We inspect fish pens, harbour piles and pipes for our clients, and we build our own field equipment.
We need a compact underwater remotely operated vehicle that runs on a battery, without a tether, and lives in a dock on the sea bed.

1. Volume: 20 vehicles a year.
2. It works at 300 m and stays in sea water for months between services. Sealing is IP68.
3. It hovers, moves in every direction and holds any attitude. It keeps station in a current of 0.8 m/s from any horizontal direction and 0.5 m/s from above or below.
4. The dock's bay is 850 mm long, 800 mm wide and 420 mm high, with a flat deck.
5. Two people lift it from a small boat: 28 kg in air.
6. It works for 3 hours on a charge in slack water, from 22.2 V. The dock charges through a pinless coupler in its deck, 60 mm across and 150 W at most, within 6 hours.
7. We need a stereo view and a 4K view ahead, a view astern, and 30,000 lm of dimmable light.
8. It carries our optical modem head (32 mm across, 28 mm high, M16 stem) and acoustic transponder (M16 stem), both with a clear view upward.
9. It takes 310 N pressing down anywhere along one side of its top, and 150 N against the front of a lamp.
10. In sea water it carries extra instruments that weigh 1 kg wet. Without them it also works in fresh water. Crews trim it on site, and without power it must rise.
11. A damaged thruster is changed on deck without opening anything sealed. A handler can cut all thrust from outside.
12. Our shop and its suppliers cover moulding, casting, welding, machining, sheet metal, industrial printing, forging, plastics fabrication, electronics and finishing.

## Design

**What the water asks**

At 300 m the sea presses with 30 bar, or 3 MPa. On an end cap 210 mm across that is 3 × π/4 × 210² = 104 kN.

I expect a vehicle about 750 mm long, 713 wide and 369 high. Taken as a solid box with a drag coefficient of 1, it shows most area to a diagonal current: √(0.750² + 0.713²) × 0.369 = 0.38 m². At 0.8 m/s the drag is ½ × 1,025 × 0.8² × 0.38 = 125 N. From above, 0.53 m² at 0.5 m/s gives 68 N.

**Eight tilted thrusters**

Six freedoms need at least six thrusters. Four level ones at 45° in plan and two upright ones leave either pitch or roll without control. Four level and four upright ones control everything, but only two then lie along a diagonal: 2 × 50 = 100 N, less than the 125 N needed.

So I tilt all eight, and each one serves both level and upright motion. Each lies at 45° in plan and 30° from the horizontal. Along a diagonal, four give 4 × 50 × cos 30° = 173 N. Half of them push astern; if that costs a quarter of their thrust, 151 N remain. Heave has 8 × 50 × sin 30° = 200 N before the same loss. A tilt of 45° would cut the diagonal figure to 141 N before the loss astern.

Mirrored propellers cancel each other's torque. The blades are alike both ways, since every thruster runs ahead and astern.

**Motors that let the sea in**

A sealed motor needs a shaft seal at 30 bar. On a 5 mm shaft the pressure alone pushes with 3 × π/4 × 5² = 59 N, more than the propeller does. I flood the motors instead. The stator is potted, the magnets are coated, and the stainless shaft runs in two polymer bushes wetted by the sea. A collar on a grooved PPS washer takes thrust one way, and the rotor hub takes it the other way. Four 8 mm holes through hub, propeller and tail cone let water past the stator.

The propeller should take about 0.4 N·m at 3,300 rpm. The motor is rated at 0.5 N·m and peaks at 0.65, so it needs no gearing.

**One hull, open at both ends**

Six packs stack to 141 × 90 mm, with a diagonal of 167 mm. A separate battery tube would be nearly as wide as a hull for everything, and would add its own seals. I use one hull: a 218 mm tube between two barrels of 188 mm bore, all 6061-T6. Each of the four joints has two O-rings of 3.5 mm cord.

Away from holes, the thinnest wall is in the stern barrel, where the frame's groove lies over the hollowed bore: 3.95 mm. Its hoop stress is 3 × 103.45 / 3.95 = 79 MPa, against a yield of about 240. By the Windenburg-Trilling formula, a 5.8 mm wall over the 609 mm between the caps buckles at about 8 MPa. The caps work harder, because ports pierce them. The face plate is 26 mm thick inside its spigot, and the stern cap is 18 mm with a 9 mm boss round its port. I estimate 160 MPa in each, to be proved in a pressure vessel.

**Corners that hold compound angles**

Flat side plates would need an angled bracket for each thruster. A carrier at each corner does both jobs: it holds the thruster and sweeps into a sleeve on a rail. Polyethylene saddles clamp the side frames round the barrels.

The rails are 44.45 × 1.2 mm tube. With 310 N in the middle of the 330 mm between sleeves, bending is 25.6 N·m on about 1,720 mm³, or 15 MPa. If one saddle arm takes the whole load, its neck sees about 13 MPa, against roughly 25 at yield.

**Seeing and being heard**

The stereo cameras sit behind domes 104 mm apart. A 5 mm dome wall at 27 mm radius carries 3 × 27 / (2 × 5) = 8 MPa. The 4K camera has a flat window, which narrows its view and suits close detail. Four lamps of 8,500 lm stand out on guards at the upper corners, away from the lenses' axes, and the sea cools them. The modem stands in a clear turret on the head, and the transponder on the stern barrel. A Doppler velocity log in the belly measures drift over the bottom.

**Three hours from 600 Wh**

Six 100 Wh packs allow an average of 200 W. Computer, cameras, links and log take about 40 W, which leaves 160 W for thrust and light. Four lamps at full power take 216 W, so long jobs need them dimmed. The coupler needs 600 / 150 = 4 hours before losses. Each pack has a 25 A fuse, and each motor driver a 15 A one.

**Weight that must match the water**

The vehicle displaces 33.1 kg of sea water, and a hovering vehicle has to weigh nearly that. It floats with 0.3 kg to spare, so it weighs 32.8 kg. Fourteen steel trim weights, about 40 g each when wet, give back 0.56 kg when they come off. For 1 kg of instruments that falls short: 0.3 + 0.56 − 1 = −0.14 kg. Two more floats in the lower rails would give 0.27 kg, but they go in only with a carrier off its rail, which is workshop work.

So each vehicle is to come with a kit of two foam blocks, 300 × 40 × 30 mm, in the floats' material. A hollow 6 mm deep along one side fits the rail and leaves 0.32 litres in each block. Crews strap them to the inner sides of the upper rails, between the sleeves, with a webbing strap near each end. At 250 kg/m³ they lift 2 × 0.32 × (1.025 − 0.25) = 0.5 kg. The model shows the vehicle in its trim for sea water; blocks and straps are not drawn yet.

The weight acts only 2 mm below the buoyancy. The righting moment is 32.8 × 9.81 × 0.002 = 0.64 N·m, which the thrusters easily overcome to hold any attitude.

**Cables and corrosion**

Every outside cable has a plug at the hull, and nylon clips keep it from the blades. Zinc anodes protect hull and lamps. Nylon liners keep the stainless cross bolts off the aluminium rails.

**Shapes for twenty a year**

Carriers, guards, ducts and propellers are sintered in PA12. Twenty vehicles need 80 carriers of each hand, too few to repay a mould. The process allows a hollow carrier band with 3 mm walls, but asks for holes that let powder out; the same holes flood it. Hull parts are turned and milled. Tray plates are laser-cut 5052, and the saddles are cut from plate.

Motors, magnets, bushes, packs, cameras, computer, acoustic units, connectors and lamp glasses are bought.

**Assembly and service**

The electronics ride on a tray fixed to the stern cap: two bays of boards, with the packs between. Nylon shoes keep its discs off the sealing bores. The tray slides in from astern, its plugs are joined at the bow, and the face closes the hull. After a vacuum test the side frames are clamped on, then the belly pod and weights.

To reach a pack, the face comes off, the bow plugs and the stern cap's outside plugs are pulled, and the tray is drawn out aft. A thruster comes off with four M3 screws, one outside plug and, at the stern, one cable clip.

**Check against the brief**

The foam blocks and the lighter build asked for below are not yet in the model that follows, and hold up its release.

- 20 a year: met; no piece that we make needs a mould, and the shop's trades cover them all.
- 300 m, IP68 and months in sea water: to be tested. The caps and the wetted bushes, which silt will wear, are the weak spots.
- Current and attitude: to be tested. The margin, 151 N against 125 N, rests on 50 N from each thruster and a drag coefficient of 1; if either fails, the thrusters must grow.
- Bay: met, at 750 × 713 × 369 mm in 850 × 800 × 420 mm.
- 28 kg: missed, at 32.8 kg. Only a smaller displaced volume would cure it. Hull, frames and fittings together have to shed 4.8 kg and 4.8 / 1.025 = 4.7 litres, with all six packs kept for the 3 hours; 126 mm less tube would save those litres, but only 1.3 kg of metal. Until then a hoist must lift the vehicle.
- 22.2 V: met, by the packs' own voltage.
- 3 hours: to be tested, with dimmed lamps. Full thrust is for bursts.
- Charging within 6 hours: to be tested. The coupler's face hangs 9 mm above the deck, and at least 100 W must reach the packs across that gap. The bay leaves 43 mm at each side, so the dock needs guides that centre the vehicle.
- Views: met, by a stereo pair and a 4K camera ahead and one camera astern.
- Light: to be tested. The LEDs give a nominal 34,000 lm, half of it ahead and half astern, but glass and housing take a share. Beyond 4,000 lm, the lamps need stronger LEDs.
- Modem and transponder: met; both stand on top of the hull, the 32 mm modem under a 36 mm opening and the transponder as the highest point.
- 310 N on top: to be tested. Rails and saddles hold, but the carriers' curved bands are not worked out.
- 150 N on a lamp: to be tested, once the guard's plate and its 11.5 mm strut are worked out.
- 1 kg of instruments: to be tested. With all weights off and the foam blocks on, 0.3 + 0.56 + 0.5 − 1 = 0.36 kg of lift remains; two more floats in the lower rails would leave only 0.13 kg. A vehicle that comes out 1% too heavy uses up 0.33 kg of it. The instruments can sit level with the axis, on the bars: the blocks, 152 mm above it, add 0.5 × 9.81 × 0.152 = 0.75 N·m of righting moment, more than the 0.57 N·m that goes with the weights.
- Trim on site: met in sea water without extra instruments; otherwise not shown until the blocks are drawn. The weights trim 0.56 kg in steps of 40 g, and the foam blocks add 0.5 kg; both go on and off from outside. With the 0.3 kg to spare that makes 1.36 kg, against 1 kg of instruments.
- Fresh water: to be tested. With all weights off, under 0.1 kg of lift remains, less than the mass may vary from one vehicle to the next. The weights hang 104 mm below the axis, so without them the righting moment falls to 0.64 − 0.56 × 9.81 × 0.104 = 0.07 N·m. So the foam blocks go on here too. They add about 0.48 kg of lift and, 152 mm above the axis, 0.48 × 9.81 × 0.152 = 0.72 N·m, which makes about 0.5 kg and 0.79 N·m in all.
- Rising without power: met in sea water without extra instruments, with 0.3 kg of lift; if the vehicle is 1% too heavy, taking off 0.33 kg of the 0.56 kg of weights restores it. It is to be tested with them and in fresh water. With so little righting moment, it may surface in any attitude.
- Thruster change: met; its four screws and its plug lie outside the seals.
- Outside cut-off: met. Pulling a magnet from the stern cap opens the main switch.

design.py (build123d, millimetres) builds the pieces and their assembly, and ends with product, the parts list, where each made piece names the folder of its shop programs. Its other words: bodies: what moves as one, the first standing still; joins: how the copies of a body hold; joints: a tree, each at 0 in the pose drawn; cables: drawn only; order: each copy with the way it comes from, and how far; show: about six seconds of the product at work; yearly: how many are made in a year; spec: the ratings, loads, sizes and flows of such a product; drives: what moves each axis; balances: it walks, flies, swims or balances. Part 1 of 4:

FILE: design.py
"""Resident hovering inspection vehicle: a pressure hull between two side frames, with eight flooded thrusters.

Places on the vehicle are measured from the middle of the hull, with x aft and y to starboard. It stands with its bow toward -y.
"""
from functools import cache
from math import atan, cos, degrees, pi, radians, sin, tan

from build123d import *


# ---------------------------------------------------------------- pressure hull
TUBE_D, TUBE_BOW_X, TUBE_STERN_X = 218, -208, 165
TUBE_L = TUBE_STERN_X - TUBE_BOW_X
TUBE_BORE, SEAL_BORE, SEAL_BORE_L = 206.4, 207.5, 35  # drawn tube, bored at its ends
BARREL_D, BARREL_BORE, COLLAR_W = 210, 188, 5
HEAD_L, STERN_L = 129, 107
SPIGOT_PLAY, SPIGOT_L, SPIGOT_GROOVES = 0.2, 32, (15, 22.5)  # the play leaves room for a hard coat on both faces
CORD, GROOVE_W, GROOVE_DEEP = 3.5, 4.8, 2.8  # radial O-ring groove to ISO 3601-2
STRETCHED = 6  # from the bore that it seals to the inside of a ring, as it lies in its groove
SMALL_CORD, SMALL_GROOVE_W, SMALL_GROOVE_DEEP = 2, 2.8, 1.5
LEAD_L, LEAD_H, BREAK = 2.2, 0.8, 0.5  # 20 degree lead-in for the seals
BOND_LINE = 0.03  # the gap that glue fills
MOUTH_L, STEP_H = 12, LEAD_H  # a mouth is wider than the seals as far as its screw holes, and the spigot has a step to fill it
FUNNEL_H, FUNNEL_L = 3, 18  # leads the tray into a barrel
HOLLOW_D, HOLLOW_FROM, HOLLOW_TO, HOLLOW_SLOPE = 199, 31, 85, 30  # the stern barrel is bored out where its wall has no holes
RUNNER_ANGLES, RUNNER_SPAN, RUNNER_RAMP, RUNNER_ARCHES, RUNNER_ARCH_L, RUNNER_ARCH_H = (235, 305), 6, 5, 4, 16, 2.5
RUNNER_L = TUBE_L - 2 * (SPIGOT_L + BREAK)
JOINT_SCREW_AT, JOINT_SCREW_ANGLES, JOINT_TAP_DEEP, JOINT_SINK_D = 8, (15, 75, 135, 195, 255, 315), 4.6, 9.2  # 3.4 of wall stays under each hole
RING_X, RING_W, RING_BORE, RING_D, RING_PLAY, RING_FIT = 228, 25.4, 207, 232, 0.2, 0.1
KEY_D, KEY_L, KEY_DEEP, KEY_HOLE_DEEP, KEY_ANGLES = 4, 10, 4, 4.6, (0, 180)  # clocks each side frame on the head
CAP_T, CAP_EDGE_R, CAP_SPIGOT_L, CAP_RECESS_D, CAP_GROOVES = 18, 6, 20, 174, (4, 11.5)
CAP_SCREW_R, CAP_SCREWS, CAP_SINK_D, CAP_SCREW_SINK, CAP_TAP_DEEP = 99, 8, 8, 9, 17.5  # the screws catch before the first seal does, and draw the cap in
CAP_SINK_BREAK = 0.4  # the counterbores' mouths run over the rounded rim, and are broken all round
JACK_SPOTS = [(-CAP_SCREW_R, 0), (CAP_SCREW_R, 0)]  # threads in which two of its own screws push a cap off
DOWEL_SPOT, DOWEL_L, DOWEL_DEEP, DOWEL_HOLE_DEEP, DOWEL_WAY_D, DOWEL_WAY_DEEP = (0, -CAP_SCREW_R), 20, 6, 7, 4.2, 15  # a cap goes on one way only
FACE_PAD_T, BOSS_R, BOSS_H, BOSS_FILLET = 8, 56, 9, 2.286  # the face is thicker inside its spigot, the stern cap round its port: 160 MPa at 30 bar
FACE_X, STERN_X = TUBE_BOW_X - HEAD_L - CAP_T, TUBE_STERN_X + STERN_L + CAP_T

# Camera ports and small fittings, as seen from outside each cap.
STEREO_HALF, MAIN_CAMERA_Z = 52, 56
FACE_PORTS = [(-STEREO_HALF, 0), (STEREO_HALF, 0), (0, MAIN_CAMERA_Z)]
PORT_BORE, PORT_SEAT_D, PORT_SEAT_DEEP, PORT_SEAL_D = 40, 62.2, 1, 52
DOME_R, DOME_WALL, FLANGE_D, FLANGE_T, WINDOW_T = 27, 5, 62, 5, 13
PORT_RING_D, PORT_RING_BORE, PORT_RING_H, PORT_SCREW_R, PORT_TAP_DEEP = 76, 55, 7, 34.5, 6.5
FITTING_Y, FITTING_Z = 61, 50
FITTING_THREAD, FITTING_STEM, FITTING_AF = 10, 10, 14  # M10 x 1.5 penetrator
FACE_FITTINGS = [(FITTING_Y, FITTING_Z), (-FITTING_Y, FITTING_Z), (FITTING_Y, -FITTING_Z), (-FITTING_Y, -FITTING_Z), (0, 0)]
STERN_PORT_R, STERN_PORTS, ANODE_PORTS, ANODE_TAP_DEEP = 64, 16, (4, 11), 9.5
ELBOW_X, ELBOW_SEAT_D, ELBOW_SEAT_R, ELBOW_OUTLET = 262, 18, 104.4, 17
THRUSTER_LEAD_ANGLE, LAMP_LEAD_ANGLE = 26, 41
ELBOW_ANGLES = [THRUSTER_LEAD_ANGLE, 180 - THRUSTER_LEAD_ANGLE, 180 + THRUSTER_LEAD_ANGLE, -THRUSTER_LEAD_ANGLE, LAMP_LEAD_ANGLE, 180 - LAMP_LEAD_ANGLE]

# Turret and transponder
TURRET_X, TURRET_D, TURRET_TOP, TURRET_SEAT_D, TURRET_SEAT_R = -303, 66, 182, 38, 103
TURRET_THREAD, TURRET_STEM, TURRET_SEAL_D, TURRET_NECK, TURRET_BASE_H = 20, 15, 28, 4, 14
TURRET_NUT_AF, TURRET_NUT_T, TURRET_NUT_SEAT_D, TURRET_NUT_R = 24, 4, 28.5, 94.3  # a lock nut on a spot face inside the head
SPANNER_HOLE_D, SPANNER_HOLE_DEEP, SPANNER_ANGLES = 5, 5, (0, 120, 240)  # for a hook spanner
TURRET_BORE, TURRET_SPIGOT_L, TURRET_GROOVE_AT, TURRET_MOUTH_L, TURRET_SCREW_AT, TURRET_ROOF, TURRET_EDGE_R = 40, 18, 12, 9, 5, 12, 7
CAGE_H, CAGE_WALL, CAGE_FOOT_H, CAGE_EYE_D, CAGE_WINDOW_W, CAGE_SINK = TURRET_TOP - TURRET_SEAT_R - TURRET_BASE_H, 4, 11, 36, 26, 2
GLASS_D, GLASS_H, GLASS_EDGE_R, GLASS_INSIDE_R = 54, 60, 12, 10
MODEM_D, MODEM_H, MODEM_THREAD, MODEM_STEM, TURRET_WAY = 32, 28, 16, 9, 10
TRANSPONDER_X, TRANSPONDER_D, TRANSPONDER_TOP, TRANSDUCER_D, TRANSDUCER_H, TRANSDUCER_COLLAR_H = 185, 55, 187, 59, 14, 12
TRANSPONDER_SEAT_D, TRANSPONDER_SEAT_R, TRANSPONDER_THREAD = 28, 103.8, 16

# ---------------------------------------------------------------- side frames
# In a corner, "out" runs diagonally away from the hull and "along" square to it, toward the vehicle's end.
CORNER_ANGLE, THRUST_TILT = 45, 30
THRUSTER_OUT, THRUSTER_ALONG, THRUSTER_Z = 322, 90, 70
RAIL_D, RAIL_WALL, RAIL_L, RAIL_Y, RAIL_Z = 44.45, 1.2, 480, 197, 152
RAIL_BOLT_X, RAIL_BOLT_SEAT, RAIL_VENT_X, RAIL_VENT_D = 200, 24.25, 90, 6
LINER_D, LINER_BORE, LINER_L = 7, 5.3, 44  # nylon round each cross bolt keeps stainless steel off the rail
SLEEVE_D, SLEEVE_BORE, SLEEVE_X, KNUCKLE_X = 51, 44.9, 165, 244
SKID_H, SKID_W, SKID_RAMP = 30, 18, 16  # from the rail's axis: a land on each sleeve, in which the bolt's head lies 3 deep; the vehicle stands on four
AXIS_Z = RAIL_Z + SKID_H
UPRIGHT_W, UPRIGHT_T, UPRIGHT_H, UPRIGHT_ALONG = 58, 13, 88, 97
BAND = [(335, 201, 99, 45, 22, 56, 15, 6.5), (313, 200, 120, 36, 46, 52, 23, 10.5), (287, 198, 140, 18, 58, 50, 38, 18), (263, 197, 150, 5, 78, 51, 49, 24)]  # x, y, z, turn, lean, width, depth, radius
BAND_WALL, BAND_DRAIN_D = 3, 4  # the band is hollow, and floods
PLUG_D, PLUG_L, PLUG_WALL, PLUG_POST_D, PLUG_HOLE_D = 41.4, 48, 2, 12, 7.3
FLOAT_D, FLOAT_L, FLOAT_COUNTS = 41.8, 125, {1: 3, -1: 1}  # foam fills the upper rails and the aft end of the lower ones
BAR_W, BAR_H, BAR_ALONG, BAR_BOLT_Z, BAR_PAD_H, BAR_PAD_T, BAR_HEAD_SINK = 22, 28, 86, 19.5, 54, 12, 5.5
BAR_FOOT_Y, BAR_FOOT_W, BAR_FOOT_T = 122, 30, 8
PAYLOAD_PITCH, PAYLOAD_PILOT_D, PAYLOAD_PILOT_DEEP = 30, 3.4, 14  # three screws along each bar and one in each side of the pod take a payload's brackets
ARM_END, ARM_H, ARM_NUT_Y, ARM_HOLE_END, SOCKET_DEEP, SADDLE_EDGE_R = 170, 26, 158, 144, 3, 3
ARM = [(0, 96), (0, 127), (30, 127, 20), (66, 151, 30), (120, 162, 80), (ARM_END, RAIL_Z + ARM_H / 2), (ARM_END, RAIL_Z - ARM_H / 2), (90, 138, 30), (84, 84), (83, 70)]
LUG_GAP, LUG_BOLT_Z, LUG_T, LUG_ACCESS_D, LUG_NUT_Y, LUG_HOLE_END = 1, 118, 11, 10.5, 14, 27
BARREL_NUT_D, BARREL_NUT_L, WASHER_T = 10, 25, 1
ACCESSORY_Y, ACCESSORY_Z = 66, 131
NUT_POCKET_AF = 8.3

# ---------------------------------------------------------------- cable clips: nylon P-clips, each on one screw
LEAD_D, LAMP_CABLE_D = 5.5, 4.5
CLIP_W, CLIP_T, CLIP_REACH, CLIP_NIP = 8, 1.2, 7.5, 0.3  # reach: from the screw to the cable; the loop closes smaller than its cable
PILOT_HOLE_D, CLIP_PILOT_DEEP, CLIP_BOSS_H = 2.3, 8, 10
BASE_CLIP_AT, DUCT_CLIP_AT = 19, 37  # along a thruster's cable: one relieves the stator's potting, one holds it on the duct's lip
SADDLE_CLIPS = {"thruster": (88, 139, -54), "lamp": (125, 151, 90), "stern lamp": (52, 132, 126)}  # y, z, and the way from screw to cable
CARRIER_CLIP_X, CARRIER_CLIP_Z, CARRIER_CLIP_LEAN = 239, 120, 20  # under the knuckle, leaning so that a driver passes the thruster

# ---------------------------------------------------------------- lamps
LAMP_AT, LAMP_TOE = (307, 298, 88), 20
LAMP_D, LAMP_L, LAMP_BACK_R, LAMP_GLASS_D, LAMP_GLASS_T, LAMP_SEAL_D = 84, 33, 12, 70, 15, 61
LAMP_SEAT_D, GASKET_T, GASKET_NIP = 70.8, 3, 0.5  # seat and gasket take a sight glass at either limit of DIN 7080
LAMP_SEAT_DEEP = LAMP_GLASS_T + GASKET_T - GASKET_NIP
LAMP_ROOM_D, LAMP_ROOM_DEEP, LED_SEAT_D, LED_W, LED_T, LED_PAD_T, LED_PAD_NIP = 54, 22.5, 40, 28, 1.6, 1, 0.2
LAMP_ANODE_R, LAMP_ANODE_STUD, LAMP_ANODE_TAP_DEEP = 24, 4.4, 5.5
LAMP_LEAD_R, LAMP_LEAD_D, REFLECTOR_SCREW_R, REFLECTOR_T, REFLECTOR_WINDOW = 21, 7, 23.5, 1.52, 24
LED_TERMINALS, LED_TERMINAL_D = [(11.5, 11.5), (-11.5, -11.5)], 8
BEZEL_T, BEZEL_R, BEZEL_BORE, BEZEL_SCREW_R, BEZEL_EAR = 3.04, 44, 62, 38.5, (52, 14)
GUARD_T, GUARD_FOOT_T, STRUT_D, STRUT_KNEE = 12, 10, 11.5, (39, 37)
GUARD_HEEL, GUARD_KEY_D = -82, 7  # the plate ends on the upright with a land of 1.5, and a notch there passes a key
GUARD = [(GUARD_HEEL, -82), (-40, -82, 10), (62, -40, 8), (62, 18, 10), (42, 45, 4), (30, 39), (0, 0), (-32, 36, 4), (-58, 34, 15), (GUARD_HEEL, 11)]
GUARD_WINDOW = [(-64, -66, 4), (-40, -71, 4), (40, -38, 2), (0, -30), (-64, -44, 4)]
GUARD_SLOT, BEZEL_SLOT = (5, 38), (8, 16)  # at the tip, where two bolts hold the lamp; the slot is wider between them
TAPE_FROM, TAPE_TO, TAPE_T = -59, -44, 0.8  # round the foot of each stern guard
GUARD_SCREWS = [(114, 9), (114, 42), (78, 9), (78, 42)]  # along, z
STRUT_BOSS_Y, STRUT_FOOT_X, STRUT_SCREW_X, STRUT_BOLT_SINK = 228, 242, 260, 6

# ---------------------------------------------------------------- thruster: z runs from nose to tail, the pad lies toward +x
DUCT_R, DUCT_BORE_R, DUCT_HALF, DUCT_TAIL_R = 50, 39, 21, 44
PAD_X, PAD_W, PAD_PITCH, PAD_SCREW_SINK = 54, 28, 19, 5.5  # four M3 on a 19 mm square
UPRIGHT_OUT = THRUSTER_OUT + PAD_X
FOOT_R, FOOT_W, FOOT_Z, FOOT_L, FOOT_SCREW_R, STRUT_T = 44, 7, -15, 11, 47.5, 3.5
HUB_D, BASE_Z0, BASE_Z1, STEM_D, STEM_END, STEM_BORE = 40, -28, -14, 11, 5, 7
STATOR_D, STATOR_Z, STATOR_L, MAGNET_D, MAGNET_BORE, MAGNET_Z, MAGNET_L = 27, -10, 14, 34, 28, -11, 20
SHAFT_D, SHAFT_L, BUSH_L, BUSH_FLANGE_T, END_PLAY = 5, 51, 5, 1, 0.15
THRUST_T, THRUST_AF, THRUST_SINK, THRUST_GROOVE, SEAT_PLAY = 2, 13, 1, (1.2, 0.6), 0.2  # a grooved washer with two flats bears the collar: 0.4 MPa at 50 N
NOSE_WALL, NOSE_WAY_D, NOSE_LIP = 3, 6.2, 20  # each screw's way opens through the wall, and leaves a square lip of 1.7
FLUSH_D, FLUSH_DEEP = 5, 3.5  # the collar draws water in at the nose and throws it out through four notches, which also let the air out
SHAFT_PLAY, SHAFT_NIP, SHAFT_HEAD_D, SHAFT_HEAD_T, SHAFT_GROOVE_D, SHAFT_GROOVE_W, SHAFT_CENTRE_D = 0.04, 0.06, 7.5, 1.2, 4.4, 4, 1.5
ROTOR_SPIGOT_D, ROTOR_END, ROTOR_SCREW_R, COLLAR_D, COLLAR_L = 31, 14, 10, 15, 6
ROTOR_HOLE_D, ROTOR_HOLE_R, ROTOR_HOLE_ANGLES = 8, 9.5, (55, 125, 235, 305)  # through hub, propeller and tail cone: the rotor pumps the sea past the stator
ROTOR_Z = STEM_END + BUSH_FLANGE_T + END_PLAY
THRUST_Z = BASE_Z0 + THRUST_SINK - THRUST_T
FRONT_BUSH_Z = BASE_Z0 + THRUST_SINK + SEAT_PLAY + BUSH_FLANGE_T
COLLAR_Z = THRUST_Z - END_PLAY - COLLAR_L
PROPELLER_R, PROPELLER_PITCH, PROPELLER_Z, PROPELLER_WEB, BLADES, PILOT_D = 38, 80, -12, 3, 3, 8
BLADE = [(13, 20, 3.4), (22, 26, 2.8), (31, 29, 2.2), (40, 24, 1.8)]  # radius, chord, thickness
TAIL_L, TAIL_SEAT, NOSE_L, NOSE_SEAT, NOSE_SCREW_R = 24, 4, 38, 5, 14.5
LEAD_HOLE_D, LEAD_ROOT, LEAD_SLOPE = 6.2, (9.5, -13.5), 24

# ---------------------------------------------------------------- belly pod
POD_X, POD_L, POD_W, POD_BOTTOM, POD_H, POD_WALL, POD_CHEEK_T = 246, 150, 152, -175, 33, 3, 5
LOG_X, LOG_D, LOG_H, COUPLER_X, COUPLER_D, POD_UNIT_SCREW_R, POD_UNIT_SINK = 211, 66, 25, 283, 60, 22, 2
POD_WAY_D = 18  # an instrument's plug passes through the roof of its well
POD_LEAD_Z, POD_CLIP_X, POD_CLIP_Y = -131, 315, 17  # each instrument's cable is clipped to a post at the aft wall
POD_SCREW_X, POD_SCREW_Z = 286, -163
WEIGHT_D, WEIGHT_T, WEIGHT_Y, WEIGHT_Z = 31, 8, 73, 104  # trim weights, stacked on a bolt on the inner face of each saddle
WEIGHT_COUNTS = (4, 4, 3, 3)  # two stacks at the bow and two at the stern: the trim for sea water

# ---------------------------------------------------------------- tray
DISC_D, DISC_T, ROD_AT, ROD_AF, ROD_L, POST_L = 183, 3.04, 57, 9.525, 158, 32
ROD_STUD, POST_STUD, ROD_TAP_DEEP, POST_TAP_DEEP, RELIEF_D, RELIEF_W = 11, 7.5, 12, 9, 3.9, 1.6
CAMERA_POST_AT, BRACKET_T, CAMERA_PITCH, CAMERA_WAY = 30, 3.04, 20, 18
USB_WAY = (24, 10)  # passes a USB 3 Micro-B plug with its lock screws
COMPASS_SPOT, COMPASS_W, COMPASS_T = (0, -62), 28, 8  # on the cameras' bracket, away from the heavy currents
NOTCH_R, NOTCH_W, KEYWAY_W = 84, 12, 20  # each disc has a notch above for the transponder's lead, and a keyway below, which also passes the probes' leads
GUIDE_PLAY, GUIDE_TAPER, GUIDE_NOSE_W = 0.5, 14, 5  # the key in the stern barrel lets the tray roll by a third of a degree
GUIDE_L = ROD_L + 2 * DISC_T + 2 * GUIDE_TAPER  # one disc is on its full width before the last one leaves it
SHOE_PLAY, SHOE_W, SHOE_H, SHOE_ROOT_R, SHOE_SCREW_R, SHOE_LEAD = 0.5, 16, 8, 88, 83, 2  # nylon shoes keep the discs' edges off the seals' bore
SHOE_ANGLES = [*RUNNER_ANGLES, *(angle - 180 for angle in RUNNER_ANGLES)]
FAN_SPOT, FAN_W, FAN_T, FAN_PITCH, FAN_WAY = (40, 12), 50, 10, 40, 46
DESICCANT_SPOT = (0, 22)
AIR_WINDOW, CAMERA_WINDOW_Z = (16, -50, -18), -11  # in the bow disc: half width, z from, z to; the lower edge of its side window
MOTOR_SOCKETS = {1: (42, -33), -1: (22, -65)}  # on the bow disc's face, for an upper and a lower thruster, with a finger's room above and below
DSUB_Y, DSUB_Z, DSUB_CUT, DSUB_FLANGE, DSUB_PITCH = 24, 70, (28, 11.4), (39.1, 12.5), 33.3  # D-sub, shell A
DSUB_BACK, DSUB_FLANGE_T, HOOD_AT, HOOD_L, HOOD_T = 9, 3, 9, 20, 15
PROBE_XS, PROBE_L, PROBE_W, PROBE_T = (-150, 110), 24, 8, 3  # on the tube's floor, the lowest place in the hull
DISC_X = [STERN_X - CAP_T - POST_L - k * (ROD_L + DISC_T) for k in range(4)]  # aft faces
DECK_L, DECK_W, DECK_T, DECK_Z, DECK_BEND_R, TAB_W, TAB_H, TAB_SCREW_Y = 136, 172, 2.28, -17, 2.5, 16, 25, 78
SIDE_WINDOW, TOP_WINDOW = (15, 71, 46), (42, 52, 76)  # y from, y to, half height; half width, z from, z to
PACK_L, PACK_W, PACK_H, PACK_PLAY, PACK_LEAD_Y, PACK_LEAD_Z = 140, 47, 45, 2, 21, 3.5
CUSHION_L, CUSHION_W, CUSHION_T, CUSHION_NIP = 134, 14, 6, 1.5  # foam above and below the packs takes their tolerance and their swelling
END_PAD_W, END_PAD_T, END_PAD_Y = 8, 3, 44  # and foam at their ends keeps them from sliding
CRADLE_H, CRADLE_WALL, CRADLE_LEAD_WAY, CRADLE_WINDOW_Y = 24, 3, 32, 30
GATE_T, GATE_W, GATE_SCREW_Y, GATE_PAD_T, GATE_PAD_NIP, GATE_NOTCH = 1.52, 72, 30, 10, 3, 40
GAP_PAD, GAP_PAD_T, GAP_PADS = (24, 70), 6.5, {1: [(-10, -40), (-10, 40)], -1: [(-43, -36), (-18, -36)]}  # under the main switch and the lamp driver
STANDOFF_L, BOARD_T = 8, 1.6
BOARD_Z = STANDOFF_L - DECK_T
CAMERA_W, MAIN_CAMERA_W, CAMERA_L, STERN_CAMERA_L = 29, 40, 30, 22

# Boards and units on the decks. On a deck x points toward the nearer cap; plugs are placed from the middle of their board.
DRIVER_SIZE, DRIVER_X, DRIVER_YS, DRIVER_HOLES = (88, 38), 14, (-62, -21, 21, 62), [(-39, 14), (39, -14)]
DRIVER_PLUGS = {"supply": (-44, -9), "signal": (-44, 4), "motor": (44, 2)}
POWER_SIZE, POWER_HOLES = (130, 150), [(60, 70), (-60, 70), (-60, -70), (60, -70), (-4, 0)]
PACK_PLUGS = [(-50, y) for y in (-59, -38, -11, 11, 38, 59)]
FEED_PLUGS = [(12, y) for y in (-60, -45, -30, -15, 15, 30, 45, 60)]
POWER_PLUGS = {"lamps": (12, 0), "charge": (58, -56), "computer": (58, -42), "switch": (58, -33), "modem": (58, -24), "stern camera": (58, -15), "controller": (58, -2),
               "log": (58, 12), "spare 1": (58, 26), "spare 2": (58, 41), "spare 3": (58, 56), "key": (48, 65)}
CONTROLLER_SIZE, CONTROLLER_AT, CONTROLLER_HOLE = (64, 122), (35, 22), (27, 56)
SIGNAL_PLUGS = [(-27, -46 + 8 * k) for k in range(8)]
CONTROLLER_PLUGS = {"supply": (-27, 23), "lamps": (-27, 39), "computer": (27, 43), "transponder": (27, 30), "spare": (27, 18), "depth": (27, 6),
                    "port light": (27, -5), "starboard light": (27, -13), "port laser": (27, -21), "starboard laser": (27, -29), "bow leak": (27, -37), "stern leak": (27, -45),
                    "compass": (14, 46), "fan": (14, 34)}
DIMMER_SIZE, DIMMER_AT, DIMMER_HOLE = (68, 96), (-34, -36), (29, 43)
LAMP_PLUGS = [(28, y) for y in (-28.5, -9.5, 9.5, 28.5)]
DIMMER_PLUGS = {"supply": (-10, 43), "signal": (8, -43)}
COMPUTER_SIZE, COMPUTER_AT, COMPUTER_HOLE = (64, 68), (-34, 49), (28, 30)
SWITCH_SIZE, SWITCH_AT, SWITCH_HOLE = (60, 42), (36, -63), (26, 17)

# Tapping drills and clearance holes
TAP_DRILL = {3: 2.5, 4: 3.3, 5: 4.2, 6: 5, 10: 8.5, 16: 14.5, 20: 18.5}
PITCH = {3: 0.5, 4: 0.7, 5: 0.8, 6: 1, 10: 1.5, 16: 1.5, 20: 1.5}
CLEAR = {3: 3.4, 4: 4.5, 5: 5.5}


# ================================================================ sketches and places
def outline(points, plane=Plane.XY):
    """A sketch through the points (u, v) or (u, v, corner radius)."""
    if sum(a[0] * b[1] - b[0] * a[1] for a, b in zip(points, [*points[1:], points[0]])) < 0:
        points = points[::-1]
    with BuildSketch(plane) as sketch:
        Polygon(*[p[:2] for p in points], align=None)
        for p in points:
            if len(p) > 2:
                fillet(sketch.vertices().sort_by_distance((p[0], p[1], 0))[0], p[2])
    return sketch.sketch


def section(points):
    """The half section (radius, z) of a round piece."""
    return outline(points, Plane.XZ)


def turned(points):
    with BuildPart(mode=Mode.PRIVATE) as part:
        revolve(section(points), Axis.Z)
    return part.part


def rounds(plane, d, spots=((0, 0),)):
    with BuildSketch(plane) as sketch:
        with Locations(*spots):
            Circle(d / 2)
    return sketch.sketch


def hexagon(plane, across_flats):
    with BuildSketch(plane) as sketch:
        RegularPolygon(across_flats / 2, 6, major_radius=False)
    return sketch.sketch


def slab(plane, w, h, r, spots=((0, 0),)):
    with BuildSketch(plane) as sketch:
        with Locations(*spots):
            RectangleRounded(w, h, r)
    return sketch.sketch


def slot(plane, w, h, spots):
    """Upright, with round ends."""
    with BuildSketch(plane) as sketch:
        with Locations(*spots):
            SlotOverall(h, w, rotation=90)
    return sketch.sketch


def polar(r, angle):
    return r * cos(radians(angle)), r * sin(radians(angle))


def circle_of(r, count, start=0, centre=(0, 0)):
    return [(centre[0] + x, centre[1] + y) for x, y in (polar(r, start + 360 * k / count) for k in range(count))]


def corners(x, y, centre=(0, 0)):
    return [(centre[0] + a * x, centre[1] + b * y) for a, b in ((1, 1), (-1, 1), (-1, -1), (1, -1))]


def radial(r, angle, z):
    """A plane on a cylinder about z that faces outward."""
    return Plane((*polar(r, angle), z), x_dir=(0, 0, 1), z_dir=(*polar(1, angle), 0))


def drill_depth(size, deep):
    """Full-diameter depth of the drilled hole under a thread that is so deep."""
    return deep + 2 * PITCH[size]


def drilled(d, deep):
    """The room of a blind drilled hole, from z = 0 down."""
    return turned([(0, 0), (d / 2, 0), (d / 2, -deep), (0, -deep - d / 2 / tan(radians(59)))])


def tapped(size, deep):
    """The room of a blind tapped hole, from z = 0 down."""
    r, core, end = size / 2, TAP_DRILL[size] / 2, drill_depth(size, deep)
    return turned([(0, 0), (r, 0), (r, -deep), (core, -deep), (core, -end), (0, -end - core / tan(radians(59)))])


def grooves(r, starts, width=GROOVE_W, deep=GROOVE_DEEP - SPIGOT_PLAY / 2):
    """O-ring grooves in a spigot of radius r that points down from z = 0, from its tip upward."""
    return [p for z in sorted(starts, reverse=True) for p in ((r, -z - width), (r - deep, -z - width), (r - deep, -z), (r, -z))]


def face_groove(plane, d, spots=((0, 0),)):
    with BuildSketch(plane) as sketch:
        with Locations(*spots):
            Circle((d + SMALL_GROOVE_W) / 2)
            Circle((d - SMALL_GROOVE_W) / 2, mode=Mode.SUBTRACT)
    return sketch.sketch


def loop_height(d):
    """From the face that a clip is screwed to, up to the middle of its cable."""
    return (d - CLIP_NIP) / 2 + CLIP_T


OUT, ALONG, UP = Vector(*polar(1, CORNER_ANGLE), 0), Vector(*polar(1, CORNER_ANGLE - 90), 0), Vector(0, 0, 1)
THRUST_WAY = ALONG * cos(radians(THRUST_TILT)) + UP * sin(radians(THRUST_TILT))


def in_corner(out, along, z):
    return OUT * out + ALONG * along + UP * z


THRUSTER = Plane(in_corner(THRUSTER_OUT, THRUSTER_ALONG, THRUSTER_Z), x_dir=OUT, z_dir=THRUST_WAY)
PAD = Plane(THRUSTER.origin + OUT * PAD_X, x_dir=THRUST_WAY, z_dir=OUT)
UPRIGHT_FACE = Plane(OUT * (UPRIGHT_OUT + UPRIGHT_T), x_dir=ALONG, z_dir=-OUT)  # (along, z), looking into the upright
LAMP = Plane(LAMP_AT, x_dir=(*polar(1, 90 + LAMP_TOE), 0), z_dir=(*polar(1, LAMP_TOE), 0))
STRUT_FACE = Plane((RING_X, STRUT_BOSS_Y, RAIL_Z), x_dir=(1, 0, 0), z_dir=(0, 1, 0))
SADDLE = Plane.YZ.offset(RING_X - RING_W / 2)
BAR = Plane(in_corner(UPRIGHT_OUT, BAR_ALONG, 0), x_dir=OUT, z_dir=UP)


# ================================================================ pressure hull
def tube_bore():
    """From the mouth at z = 0 inward."""
    r = SEAL_BORE / 2
    return [(r + LEAD_H + BREAK, 0), (r + LEAD_H, BREAK), (r + LEAD_H, MOUTH_L), (r, MOUTH_L + LEAD_L), (r, SEAL_BORE_L), (TUBE_BORE / 2, SEAL_BORE_L + LEAD_L)]


def make_hull_tube():
    r = TUBE_D / 2
    with BuildPart() as tube:
        revolve(section([(r - BREAK, 0), (r, BREAK), (r, TUBE_L - BREAK), (r - BREAK, TUBE_L), *[(x, TUBE_L - z) for x, z in tube_bore()], *tube_bore()[::-1]]), Axis.Z)
        with Locations(*tube_screw_seats()):
            CounterSinkHole(CLEAR[4] / 2, JOINT_SINK_D / 2, 8, counter_sink_angle=90)
    return tube.part


def tube_screw_seats():
    """Both barrels are drilled alike, so the rows mirror each other."""
    return [radial(TUBE_D / 2, 180 - a, JOINT_SCREW_AT) for a in JOINT_SCREW_ANGLES] + [radial(TUBE_D / 2, a, TUBE_L - JOINT_SCREW_AT) for a in JOINT_SCREW_ANGLES]


def make_runner():
    """Carries the tray through the tube, level with the barrels' bore; water runs down to the probes under its arches."""
    top, back = BARREL_BORE / 2, TUBE_BORE / 2 - BOND_LINE
    side = [(back, 0), (top + FUNNEL_H, 0), (top, RUNNER_RAMP), (top, RUNNER_L - RUNNER_RAMP), (top + FUNNEL_H, RUNNER_L), (back, RUNNER_L)]
    arches = [(back, RUNNER_L * (k + 0.5) / RUNNER_ARCHES) for k in range(RUNNER_ARCHES)]
    with BuildPart() as runner:
        revolve(outline(side, Plane.XZ.rotated((0, 0, -RUNNER_SPAN / 2))), Axis.Z, RUNNER_SPAN)
        extrude(slab(Plane.XZ, 2 * RUNNER_ARCH_H, RUNNER_ARCH_L, 2.4, arches), amount=top, both=True, mode=Mode.SUBTRACT)
    return runner.part


BARREL_SPIGOT_R, CAP_SPIGOT_R, RING_SEAT_R = (SEAL_BORE - SPIGOT_PLAY) / 2, (BARREL_BORE - SPIGOT_PLAY) / 2, (RING_BORE - RING_FIT) / 2
HEAD_RING_Z, STERN_RING_Z = RING_X + TUBE_BOW_X, RING_X - TUBE_STERN_X
CAP_SCREW_SPOTS = circle_of(CAP_SCREW_R, CAP_SCREWS, 180 / CAP_SCREWS)
ELBOW_Z, TURRET_Z, TRANSPONDER_Z = ELBOW_X + TUBE_BOW_X, TUBE_BOW_X - TURRET_X, TRANSPONDER_X - TUBE_STERN_X


def spigot_step(r, length):
    """What fills a mouth of that length, on a spigot that points down from z = 0."""
    return [(r, BREAK - length - STEP_H), (r + STEP_H, BREAK - length), (r + STEP_H, 0)]


def barrel(length, ring_z):
    """A barrel: its shoulder at z = 0, its spigot below, a seat for the frame's clamp ring, and a cap's face on top."""
    r, bore, spigot, half = BARREL_D / 2, BARREL_BORE / 2, BARREL_SPIGOT_R, RING_W / 2 + RING_PLAY
    with BuildPart(mode=Mode.PRIVATE) as body:
        revolve(section([(bore + FUNNEL_H, -SPIGOT_L), (spigot - LEAD_H, -SPIGOT_L), (spigot, LEAD_L - SPIGOT_L), *grooves(spigot, SPIGOT_GROOVES), *spigot_step(spigot, MOUTH_L),
                         (TUBE_D / 2, 0), (TUBE_D / 2, COLLAR_W), (r, COLLAR_W),
                         (r, ring_z - half), (RING_SEAT_R, ring_z - half), (RING_SEAT_R, ring_z + half), (r, ring_z + half),
                         (r, length - BREAK), (r - BREAK, length), (bore + LEAD_H, length), (bore, length - LEAD_L), (bore, FUNNEL_L - SPIGOT_L)]), Axis.Z)
        with Locations(*[(x, y, length) for x, y in CAP_SCREW_SPOTS]):
            add(tapped(4, CAP_TAP_DEEP), mode=Mode.SUBTRACT)
        with Locations(*[radial(spigot + STEP_H, a, -JOINT_SCREW_AT) for a in JOINT_SCREW_ANGLES]):
            add(tapped(4, JOINT_TAP_DEEP), mode=Mode.SUBTRACT)
        with Locations((*DOWEL_SPOT, length)):
            add(drilled(DOWEL_WAY_D, DOWEL_WAY_DEEP), mode=Mode.SUBTRACT)
    return body.part


KEY_SEATS = [radial(RING_SEAT_R, angle, HEAD_RING_Z) for angle in KEY_ANGLES]


def make_camera_head():
    with BuildPart() as head:
        add(barrel(HEAD_L, HEAD_RING_Z))
        for angle in ELBOW_ANGLES:
            seat = radial(ELBOW_SEAT_R, angle, ELBOW_Z)
            extrude(rounds(seat, ELBOW_SEAT_D), amount=2, mode=Mode.SUBTRACT)
            extrude(rounds(seat, FITTING_THREAD), amount=-14, mode=Mode.SUBTRACT)
        seat = radial(TURRET_SEAT_R, 90, TURRET_Z)
        extrude(rounds(seat, TURRET_SEAT_D), amount=3, mode=Mode.SUBTRACT)
        extrude(face_groove(seat, TURRET_SEAL_D), amount=-SMALL_GROOVE_DEEP, mode=Mode.SUBTRACT)
        extrude(rounds(seat, TURRET_THREAD), amount=-14, mode=Mode.SUBTRACT)
        extrude(rounds(radial(TURRET_NUT_R, 90, TURRET_Z), TURRET_NUT_SEAT_D), amount=-TURRET_NUT_T, mode=Mode.SUBTRACT)
        with Locations(*KEY_SEATS):
            add(drilled(KEY_D, KEY_HOLE_DEEP), mode=Mode.SUBTRACT)
    return head.part


def hollow(r):
    """The stern barrel's bore, opened out to that radius; the tray's discs ride up its slopes."""
    bore = BARREL_BORE / 2
    run = (r - bore) / tan(radians(HOLLOW_SLOPE))
    return [(bore, HOLLOW_TO), (r, HOLLOW_TO - run), (r, HOLLOW_FROM + run), (bore, HOLLOW_FROM)]


def make_stern_barrel():
    with BuildPart() as stern:
        add(barrel(STERN_L, STERN_RING_Z))
        revolve(section([(0, HOLLOW_TO), *hollow(HOLLOW_D / 2), (0, HOLLOW_FROM)]), Axis.Z, mode=Mode.SUBTRACT)
        seat = radial(TRANSPONDER_SEAT_R, 90, TRANSPONDER_Z)
        extrude(rounds(seat, TRANSPONDER_SEAT_D), amount=2, mode=Mode.SUBTRACT)
        extrude(rounds(seat, TRANSPONDER_THREAD), amount=-14, mode=Mode.SUBTRACT)
    return stern.part


def make_tray_key():
    """Lies on the stern barrel's floor, behind the seals' bore; its back fits the hollow and the funnel, and its tail overhangs the tube."""
    bore, half, nose, tail = BARREL_BORE / 2, KEYWAY_W / 2 - GUIDE_PLAY, GUIDE_NOSE_W / 2, HOLLOW_TO - GUIDE_L
    top = NOTCH_R + 2 * GUIDE_PLAY
    flank = [(nose, HOLLOW_TO), (half, HOLLOW_TO - GUIDE_TAPER), (half, tail + GUIDE_TAPER), (nose, tail)]
    back = [*hollow(HOLLOW_D / 2), (bore, FUNNEL_L - SPIGOT_L), (bore + FUNNEL_H, -SPIGOT_L), (bore + FUNNEL_H, tail)]
    ramps = [(top + 2 * FUNNEL_H, tail), (top - FUNNEL_H, tail + GUIDE_TAPER), (top - FUNNEL_H, HOLLOW_TO - GUIDE_TAPER), (top + 2 * FUNNEL_H, HOLLOW_TO)]
    with BuildPart() as key:
        extrude(outline([*flank, *[(-x, z) for x, z in flank[::-1]]], Plane.XZ.offset(top)), amount=HOLLOW_D / 2 - top)
        revolve(section([*[(r - BOND_LINE, z) for r, z in back], *ramps]), Axis.Z, mode=Mode.INTERSECT)
    return key.part


def port_screws(ports):
    return [spot for port in ports for spot in circle_of(PORT_SCREW_R, 6, 30, port)]


DOWEL_SEAT = Plane((*DOWEL_SPOT, 0), z_dir=(0, 0, -1))


def cap(ports, fittings, posts, post_z, middle):
    """An end cap: its flange bears at z = 0, and it has camera ports, holes for fittings and tapped holes for posts. middle: its inner face, from the axis outward."""
    r, spigot, recess, top, through = BARREL_D / 2, CAP_SPIGOT_R, CAP_RECESS_D / 2, Plane.XY.offset(CAP_T), -CAP_T - CAP_SPIGOT_L
    with BuildPart(mode=Mode.PRIVATE) as body:
        revolve(section([*middle, (recess, post_z), (recess, BREAK - CAP_SPIGOT_L), (recess + BREAK, -CAP_SPIGOT_L), (spigot - LEAD_H, -CAP_SPIGOT_L), (spigot, LEAD_L - CAP_SPIGOT_L),
                         *grooves(spigot, CAP_GROOVES), (spigot, 0), (r - BREAK, 0), (r, BREAK), (r, CAP_T, CAP_EDGE_R), (0, CAP_T)]), Axis.Z)
        extrude(rounds(top, CAP_SINK_D, CAP_SCREW_SPOTS + JACK_SPOTS), amount=-CAP_SCREW_SINK, mode=Mode.SUBTRACT)
        chamfer([edge for edge in body.edges(Select.NEW) if (edge @ 0).Z > CAP_T - CAP_EDGE_R and (edge @ 1).Z > CAP_T - CAP_EDGE_R], CAP_SINK_BREAK)
        extrude(rounds(top, CLEAR[4], CAP_SCREW_SPOTS), amount=-CAP_T, mode=Mode.SUBTRACT)
        extrude(rounds(top, 4, JACK_SPOTS), amount=-CAP_T, mode=Mode.SUBTRACT)
        extrude(rounds(top, PORT_BORE, ports), amount=through, mode=Mode.SUBTRACT)
        extrude(rounds(top, PORT_SEAT_D, ports), amount=-PORT_SEAT_DEEP, mode=Mode.SUBTRACT)
        extrude(face_groove(top.offset(-PORT_SEAT_DEEP), PORT_SEAL_D, ports), amount=-SMALL_GROOVE_DEEP, mode=Mode.SUBTRACT)
        extrude(rounds(top, FITTING_THREAD, fittings), amount=through, mode=Mode.SUBTRACT)
        with Locations(*[(x, y, CAP_T) for x, y in port_screws(ports)]):
            add(tapped(3, PORT_TAP_DEEP), mode=Mode.SUBTRACT)
        with Locations(*[Location((x, y, post_z), (180, 0, 0)) for x, y in posts]):
            add(tapped(5, POST_TAP_DEEP), mode=Mode.SUBTRACT)
        with Locations(DOWEL_SEAT):
            add(drilled(KEY_D, DOWEL_HOLE_DEEP), mode=Mode.SUBTRACT)
    return body.part


CAMERA_POSTS, TRAY_POSTS = corners(CAMERA_POST_AT, CAMERA_POST_AT), corners(ROD_AT, ROD_AT)
STERN_SPOTS = circle_of(STERN_PORT_R, STERN_PORTS, 90 + 180 / STERN_PORTS)  # from the top round by port
STERN_FITTINGS = [spot for k, spot in enumerate(STERN_SPOTS) if k not in ANODE_PORTS]


def make_face_plate():
    with BuildPart() as plate:
        add(cap(FACE_PORTS, FACE_FITTINGS, CAMERA_POSTS, -FACE_PAD_T, [(0, -FACE_PAD_T)]))
    return plate.part


def make_stern_cap():
    with BuildPart() as plate:
        add(cap([(0, 0)], STERN_FITTINGS, TRAY_POSTS, 0, [(0, -BOSS_H), (BOSS_R, -BOSS_H), (BOSS_R, 0, BOSS_FILLET)]))
        with Locations(*[(*STERN_SPOTS[k], CAP_T) for k in ANODE_PORTS]):
            add(tapped(6, ANODE_TAP_DEEP), mode=Mode.SUBTRACT)
    return plate.part


def make_dome():
    with BuildPart() as dome:
        Sphere(DOME_R)
        split(bisect_by=Plane.XY)
        extrude(rounds(Plane.XY, FLANGE_D), amount=FLANGE_T)
        Sphere(DOME_R - DOME_WALL, mode=Mode.SUBTRACT)
    return dome.part


def make_flat_window():
    boss = DOME_R
    with BuildPart() as window:
        revolve(section([(0, 0), (FLANGE_D / 2, 0), (FLANGE_D / 2, FLANGE_T), (boss, FLANGE_T), (boss, WINDOW_T - BREAK), (boss - BREAK, WINDOW_T), (0, WINDOW_T)]), Axis.Z)
    return window.part


PORT_RING_RECESS = FLANGE_T - PORT_SEAT_DEEP


def make_port_ring():
    r, bore, recess = PORT_RING_D / 2, PORT_RING_BORE / 2, PORT_SEAT_D / 2
    with BuildPart() as ring:
        revolve(section([(recess, 0), (r, 0), (r, PORT_RING_H - BREAK), (r - BREAK, PORT_RING_H), (bore + BREAK, PORT_RING_H), (bore, PORT_RING_H - BREAK), (bore, PORT_RING_RECESS), (recess, PORT_RING_RECESS)]), Axis.Z)
        extrude(rounds(Plane.XY, CLEAR[3], port_screws([(0, 0)])), amount=PORT_RING_H, mode=Mode.SUBTRACT)
    return ring.part


TURRET_SPIGOT_R, TURRET_SPIGOT_TOP, TURRET_RELIEF, TURRET_RELIEF_D = (TURRET_BORE - SPIGOT_PLAY) / 2, TURRET_BASE_H + TURRET_SPIGOT_L, 2.5, 17.8
TURRET_SCREW_ANGLES, MODEM_TAP_DEEP, TURRET_TAP_DEEP = (60, 180, 300), 12, 7
TURRET_STEP = [(r, TURRET_BASE_H - z) for r, z in spigot_step(TURRET_SPIGOT_R, TURRET_MOUTH_L)]
GLASS_BORE = [(TURRET_BORE / 2 + LEAD_H, 0), (TURRET_BORE / 2 + LEAD_H, TURRET_MOUTH_L), (TURRET_BORE / 2, TURRET_MOUTH_L + LEAD_L), (TURRET_BORE / 2, GLASS_H - TURRET_ROOF, GLASS_INSIDE_R)]
SPANNER_SEATS = [radial(TURRET_D / 2, angle, (TURRET_NECK + TURRET_BASE_H) / 2) for angle in SPANNER_ANGLES]


def make_turret_base():
    r, spigot, top, stem, groove = TURRET_D / 2, TURRET_SPIGOT_R, TURRET_SPIGOT_TOP, TURRET_THREAD / 2, TURRET_BASE_H + TURRET_GROOVE_AT
    neck, floor = TURRET_SEAT_D / 2 - 1, TURRET_BORE / 2 - SMALL_GROOVE_DEEP
    with BuildPart() as base:
        revolve(section([(0, -TURRET_STEM), (stem - 1, -TURRET_STEM), (stem, 1 - TURRET_STEM), (stem, -TURRET_RELIEF), (TURRET_RELIEF_D / 2, -TURRET_RELIEF), (TURRET_RELIEF_D / 2, 0), (neck, 0), (neck, TURRET_NECK),
                         (r - BREAK, TURRET_NECK), (r, TURRET_NECK + BREAK), (r, TURRET_BASE_H), *TURRET_STEP[::-1],
                         (spigot, groove), (floor, groove), (floor, groove + SMALL_GROOVE_W), (spigot, groove + SMALL_GROOVE_W), (spigot, top - LEAD_L), (spigot - LEAD_H, top), (0, top)]), Axis.Z)
        with Locations((0, 0, top)):
            add(tapped(MODEM_THREAD, MODEM_TAP_DEEP), mode=Mode.SUBTRACT)
        extrude(rounds(Plane.XY.offset(top), TURRET_WAY), amount=-top - TURRET_STEM, mode=Mode.SUBTRACT)
        with Locations(*[radial(spigot + STEP_H, a, TURRET_BASE_H + TURRET_SCREW_AT) for a in TURRET_SCREW_ANGLES]):
            add(tapped(3, TURRET_TAP_DEEP), mode=Mode.SUBTRACT)
        with Locations(*SPANNER_SEATS):
            add(drilled(SPANNER_HOLE_D, SPANNER_HOLE_DEEP), mode=Mode.SUBTRACT)
    return base.part


def make_turret_glass():
    r = GLASS_D / 2
    with BuildPart() as glass:
        revolve(section([(r, 0), (r, GLASS_H, GLASS_EDGE_R), (0, GLASS_H), (0, GLASS_H - TURRET_ROOF), *GLASS_BORE[::-1]]), Axis.Z)
        for angle in TURRET_SCREW_ANGLES:
            extrude(rounds(radial(r, angle, TURRET_SCREW_AT), CLEAR[3]), amount=-r / 2, mode=Mode.SUBTRACT)
    return glass.part


def make_turret_cage():
    r, foot, inside, eye = TURRET_D / 2, GLASS_D / 2 + 0.3, TURRET_D / 2 - CAGE_WALL, CAGE_EYE_D / 2
    with BuildPart() as cage:
        revolve(section([(foot + BREAK, 0), (r, 0), (r, CAGE_H, TURRET_EDGE_R + CAGE_WALL), (eye, CAGE_H), (eye, CAGE_H - CAGE_WALL), (inside, CAGE_H - CAGE_WALL, TURRET_EDGE_R),
                         (inside, CAGE_FOOT_H), (foot, CAGE_FOOT_H), (foot, BREAK)]), Axis.Z)
        low, high = CAGE_FOOT_H + 1, CAGE_H - CAGE_WALL - 2
        for angle in range(30, 360, 60):
            extrude(slab(radial(r, angle, (low + high) / 2), high - low, CAGE_WINDOW_W, 4), amount=-r / 3, mode=Mode.SUBTRACT)
        for angle in TURRET_SCREW_ANGLES:
            seat = radial(r, angle, TURRET_SCREW_AT)
            extrude(rounds(seat, CLEAR[3]), amount=foot - r - 1, mode=Mode.SUBTRACT)
            extrude(rounds(seat, 6.2), amount=-CAGE_SINK, mode=Mode.SUBTRACT)
    return cage.part


# ================================================================ side frames
def band_section(x, y, z, turn, lean, width, depth, radius, wall=0):
    way = UP * cos(radians(lean)) - Vector(*polar(sin(radians(lean)), turn), 0)
    return slab(Plane((x, y, z), x_dir=(*polar(1, turn - 90), 0), z_dir=way), width - 2 * wall, depth - 2 * wall, radius - wall)


BAR_BOLTS = [(0, -BAR_BOLT_Z), (0, BAR_BOLT_Z)]
PAD_SPOTS = corners(PAD_PITCH / 2, PAD_PITCH / 2)


STRUT_SEATS = [STRUT_FACE.shift_origin((STRUT_SCREW_X, STRUT_BOSS_Y, RAIL_Z))]
GUARD_SEATS = [*(Plane(UPRIGHT_FACE.from_local_coords(spot), x_dir=ALONG, z_dir=OUT) for spot in GUARD_SCREWS), *STRUT_SEATS]


def strut_foot():
    return slab(STRUT_FACE, STRUT_SCREW_X - RING_X + 16, 16, 7.5, [((STRUT_SCREW_X - RING_X) / 2, 0)])

def skid_section(x, top):
    """Its flanks run out into the sleeve."""
    foot, low = polar(SLEEVE_D / 2 - 1, 40)
    return outline([(-foot, low), (foot, low), (SKID_W / 2, top), (-SKID_W / 2, top)], Plane.YZ.offset(x).shift_origin((x, RAIL_Y, RAIL_Z)))


CARRIER_CLIP = Plane((CARRIER_CLIP_X, RAIL_Y, CARRIER_CLIP_Z), x_dir=(1, 0, 0), z_dir=-UP).rotated((0, CARRIER_CLIP_LEAN, 0))


@cache
def carrier():
    """A corner of the frame, as it sits aft, to starboard and above: the upright that carries a thruster, and the band that sweeps from it into a rail's sleeve."""
    post, r, bore = in_corner(UPRIGHT_OUT + UPRIGHT_T / 2, UPRIGHT_ALONG, 0), SLEEVE_D / 2, SLEEVE_BORE / 2
    upright = band_section(post.X, post.Y, UPRIGHT_H, CORNER_ANGLE, 0, UPRIGHT_W, UPRIGHT_T, 5)
    knuckle, hollow = (band_section(KNUCKLE_X, RAIL_Y, RAIL_Z, 0, 90, SLEEVE_D, SLEEVE_D, r - 0.5, wall) for wall in (0, BAND_WALL + 2))
    socket, cross = STRUT_FACE.offset(ARM_END - SOCKET_DEEP - STRUT_BOSS_Y), Plane((RAIL_BOLT_X, RAIL_Y, RAIL_Z))
    with BuildPart(mode=Mode.PRIVATE) as body:
        extrude(upright, amount=-UPRIGHT_H)
        loft([upright, *[band_section(*row) for row in BAND], knuckle])
        extrude(knuckle, amount=KNUCKLE_X - SLEEVE_X)
        chamfer(body.faces().sort_by(Axis.X)[0].edges(), 1.5)
        start, end = SLEEVE_X + 3, KNUCKLE_X - 1
        loft([skid_section(*row) for row in ((start, bore), (start + SKID_RAMP, SKID_H), (end - SKID_RAMP, SKID_H), (end, bore))], ruled=True)
        extrude(rounds(CARRIER_CLIP, CLIP_W), amount=-CLIP_BOSS_H)
        extrude(rounds(CARRIER_CLIP, PILOT_HOLE_D), amount=-CLIP_PILOT_DEEP, mode=Mode.SUBTRACT)
        loft([*[band_section(*row, BAND_WALL) for row in BAND], hollow], mode=Mode.SUBTRACT)
        extrude(hollow, amount=KNUCKLE_X - RAIL_L / 2, mode=Mode.SUBTRACT)
        extrude(rounds(Plane(Vector(BAND[0][:3]) + UP * 4, z_dir=-OUT), BAND_DRAIN_D), amount=UPRIGHT_T + 6, mode=Mode.SUBTRACT)
        extrude(rounds(Plane((KNUCKLE_X + BAND_DRAIN_D, RAIL_Y, RAIL_Z)), BAND_DRAIN_D), amount=r + 2, mode=Mode.SUBTRACT)
        # a boss for the lamp guard outside, a socket for the saddle's arm inside, and one bolt through both
        extrude(strut_foot(), amount=-15)
        extrude(slab(socket, RING_W + 6, ARM_H + 6, 5), amount=14)
        extrude(slab(socket, RING_W + 0.4, ARM_H + 0.4, 2), amount=SOCKET_DEEP, mode=Mode.SUBTRACT)
        extrude(rounds(socket, CLEAR[5]), amount=STRUT_BOSS_Y, mode=Mode.SUBTRACT)
        # rail socket with its lead-in, and the cross bolt
        revolve(outline([(SLEEVE_X, 0), (SLEEVE_X, bore + BREAK), (SLEEVE_X + 2, bore), (RAIL_L / 2, bore), (RAIL_L / 2, 0)], Plane((0, RAIL_Y, RAIL_Z))), Axis(cross.origin, (1, 0, 0)), mode=Mode.SUBTRACT)
        extrude(rounds(cross, CLEAR[5]), amount=r + 1, both=True, mode=Mode.SUBTRACT)
        for side in (-1, 1):
            extrude(rounds(cross.offset(side * RAIL_BOLT_SEAT), 13), amount=side * (SKID_H - RAIL_BOLT_SEAT + 1), mode=Mode.SUBTRACT)
        # bar bolt, thruster screws, and inserts for a lamp guard
        extrude(rounds(UPRIGHT_FACE, CLEAR[5], [(BAR_ALONG, BAR_BOLT_Z)]), amount=UPRIGHT_T, mode=Mode.SUBTRACT)
        extrude(rounds(UPRIGHT_FACE, 9.5, [(BAR_ALONG, BAR_BOLT_Z)]), amount=BAR_HEAD_SINK, mode=Mode.SUBTRACT)
        extrude(rounds(PAD, CLEAR[3], PAD_SPOTS), amount=UPRIGHT_T, mode=Mode.SUBTRACT)
        extrude(rounds(PAD.offset(UPRIGHT_T - PAD_SCREW_SINK), 6.2, PAD_SPOTS), amount=PAD_SCREW_SINK + 1, mode=Mode.SUBTRACT)
        for seat in GUARD_SEATS:
            extrude(rounds(seat, 5), amount=-9, mode=Mode.SUBTRACT)
    return body.part


def make_right_carrier():
    with BuildPart() as frame:
        add(carrier())
    return frame.part


def make_left_carrier():
    with BuildPart() as frame:
        add(carrier())
        mirror(about=Plane.XZ, mode=Mode.REPLACE)
    return frame.part


SADDLE_HOLES = [(CLEAR[5], [(ACCESSORY_Y, -ACCESSORY_Z), (BAR_FOOT_Y, -BAR_BOLT_Z), (BAR_FOOT_Y, BAR_BOLT_Z), (ACCESSORY_Y, ACCESSORY_Z), (WEIGHT_Y, WEIGHT_Z), (WEIGHT_Y, -WEIGHT_Z)]),
                (BARREL_NUT_D + 0.2, [(LUG_NUT_Y, -LUG_BOLT_Z), (ARM_NUT_Y, -RAIL_Z), (ARM_NUT_Y, RAIL_Z)])]


def saddle_edge(x, y, side=1):
    """Where a hole enters the saddle's edge, halfway through its thickness."""
    return Plane((x, y, RING_W / 2), z_dir=(side, 0, 0))


SADDLE_BORES = [(saddle_edge(ARM_END, -RAIL_Z), CLEAR[5], ARM_END - ARM_HOLE_END), (saddle_edge(ARM_END, RAIL_Z), CLEAR[5], ARM_END - ARM_HOLE_END),
                (saddle_edge(LUG_GAP, -LUG_BOLT_Z, -1), CLEAR[5], LUG_HOLE_END - LUG_GAP), (saddle_edge(LUG_GAP, LUG_BOLT_Z, -1), CLEAR[5], LUG_T + 1),
                (saddle_edge(RING_BORE / 2, 0, -1), KEY_D + 0.2, KEY_L - KEY_DEEP + 1)]
LUG_ACCESS = saddle_edge(92, LUG_BOLT_Z)
SADDLE_PILOTS = [(y, side * z) for side in (-1, 1) for y, z, _ in SADDLE_CLIPS.values()]


def saddle_outline():
    """Half a clamp ring with two arms and a lug for the bar; x runs outward, y up."""
    with BuildSketch() as sketch:
        Circle(RING_D / 2)
        for side in (-1, 1):
            add(outline([(x, side * y, *r) for x, y, *r in ARM]))
        add(slab(Plane.XY, 2 * BAR_FOOT_W, BAR_PAD_H + 2, 8, [(BAR_FOOT_Y - BAR_FOOT_W / 2, 0)]))
        fillet([v for v in sketch.vertices() if v.X > 20 and abs(Vector(v).length - RING_D / 2) < 0.01], 8)
        Circle(RING_BORE / 2, mode=Mode.SUBTRACT)
        split(bisect_by=Plane.YZ.offset(LUG_GAP))
    return sketch.sketch


def free_edge(middle):
    """The saddle's edges are rounded except where they bear on something."""
    return LUG_GAP + 0.1 < middle.X < ARM_END - 0.1 and Vector(middle.X, middle.Y).length > RING_BORE / 2 + 0.1


def make_saddle():
    with BuildPart() as saddle:
        extrude(saddle_outline(), amount=RING_W)
        fillet([e for face in saddle.faces().filter_by(Plane.XY) for e in face.edges() if free_edge(e @ 0.5)], SADDLE_EDGE_R)
        for d, spots in SADDLE_HOLES:
            extrude(rounds(Plane.XY, d, spots), amount=RING_W, mode=Mode.SUBTRACT)
        for seat, d, deep in SADDLE_BORES:
            extrude(rounds(seat, d), amount=1, mode=Mode.SUBTRACT)
            with Locations(seat):
                add(drilled(d, deep), mode=Mode.SUBTRACT)
        extrude(rounds(LUG_ACCESS, LUG_ACCESS_D), amount=LUG_GAP + LUG_T - LUG_ACCESS.origin.X, mode=Mode.SUBTRACT)
        with Locations(*[(x, y, RING_W) for x, y in SADDLE_PILOTS]):
            add(drilled(PILOT_HOLE_D, CLIP_PILOT_DEEP), mode=Mode.SUBTRACT)
    return saddle.part


BAR_SCREW_SEATS = [Plane((-k * PAYLOAD_PITCH, BAR_W / 2, 0), z_dir=(0, 1, 0)) for k in (1, 2, 3)]


def make_bar():
    """Ties the two uprights of a corner to each other and to the saddle; x runs outward, from its pad."""
    saddle = Plane(BAR.location.inverse() * SADDLE.offset(RING_W).location)
    foot_bolts = [(BAR_FOOT_Y, z) for _, z in BAR_BOLTS]
    with BuildPart() as bar:
        extrude(slab(Plane.YZ, BAR_W, BAR_H, 5), amount=-UPRIGHT_OUT / 2)
        split(bisect_by=saddle)
        extrude(slab(Plane.YZ, BAR_W, BAR_PAD_H, 5), amount=-BAR_PAD_T)
        extrude(slab(saddle, BAR_FOOT_W, BAR_PAD_H, 7, [(BAR_FOOT_Y, 0)]), amount=BAR_FOOT_T)
        extrude(rounds(saddle, BARREL_D + 2), amount=BAR_W, mode=Mode.SUBTRACT)
        extrude(rounds(saddle, CLEAR[5], foot_bolts), amount=BAR_FOOT_T, mode=Mode.SUBTRACT)
        extrude(rounds(Plane.YZ, CLEAR[5], BAR_BOLTS), amount=-BAR_PAD_T, mode=Mode.SUBTRACT)
        for _, z in BAR_BOLTS:
            extrude(hexagon(Plane((-BAR_FOOT_T, 0, z), x_dir=(0, 1, 0), z_dir=(-1, 0, 0)), NUT_POCKET_AF), amount=BAR_PAD_T - BAR_FOOT_T, mode=Mode.SUBTRACT)
        for seat in BAR_SCREW_SEATS:
            extrude(rounds(seat, PAYLOAD_PILOT_D), amount=-PAYLOAD_PILOT_DEEP, mode=Mode.SUBTRACT)
    return bar.part


RAIL_HOLES = [(Plane.XY, RAIL_BOLT_X, LINER_D + 0.1), (Plane.XZ, RING_X, LINER_D + 0.1), (Plane.XY, RAIL_VENT_X, RAIL_VENT_D)]


def make_rail():
    with BuildPart() as rail:
        with BuildSketch(Plane.YZ):
            Circle(RAIL_D / 2)
            Circle(RAIL_D / 2 - RAIL_WALL, mode=Mode.SUBTRACT)
        extrude(amount=RAIL_L / 2, both=True)
        for plane, x, d in RAIL_HOLES:
            extrude(rounds(plane, d, [(-x, 0), (x, 0)]), amount=RAIL_D, both=True, mode=Mode.SUBTRACT)
    return rail.part


PLUG_BOLTS = [radial(PLUG_D / 2, angle, x - RAIL_L / 2) for angle, x in ((90, RAIL_BOLT_X), (0, RING_X))]
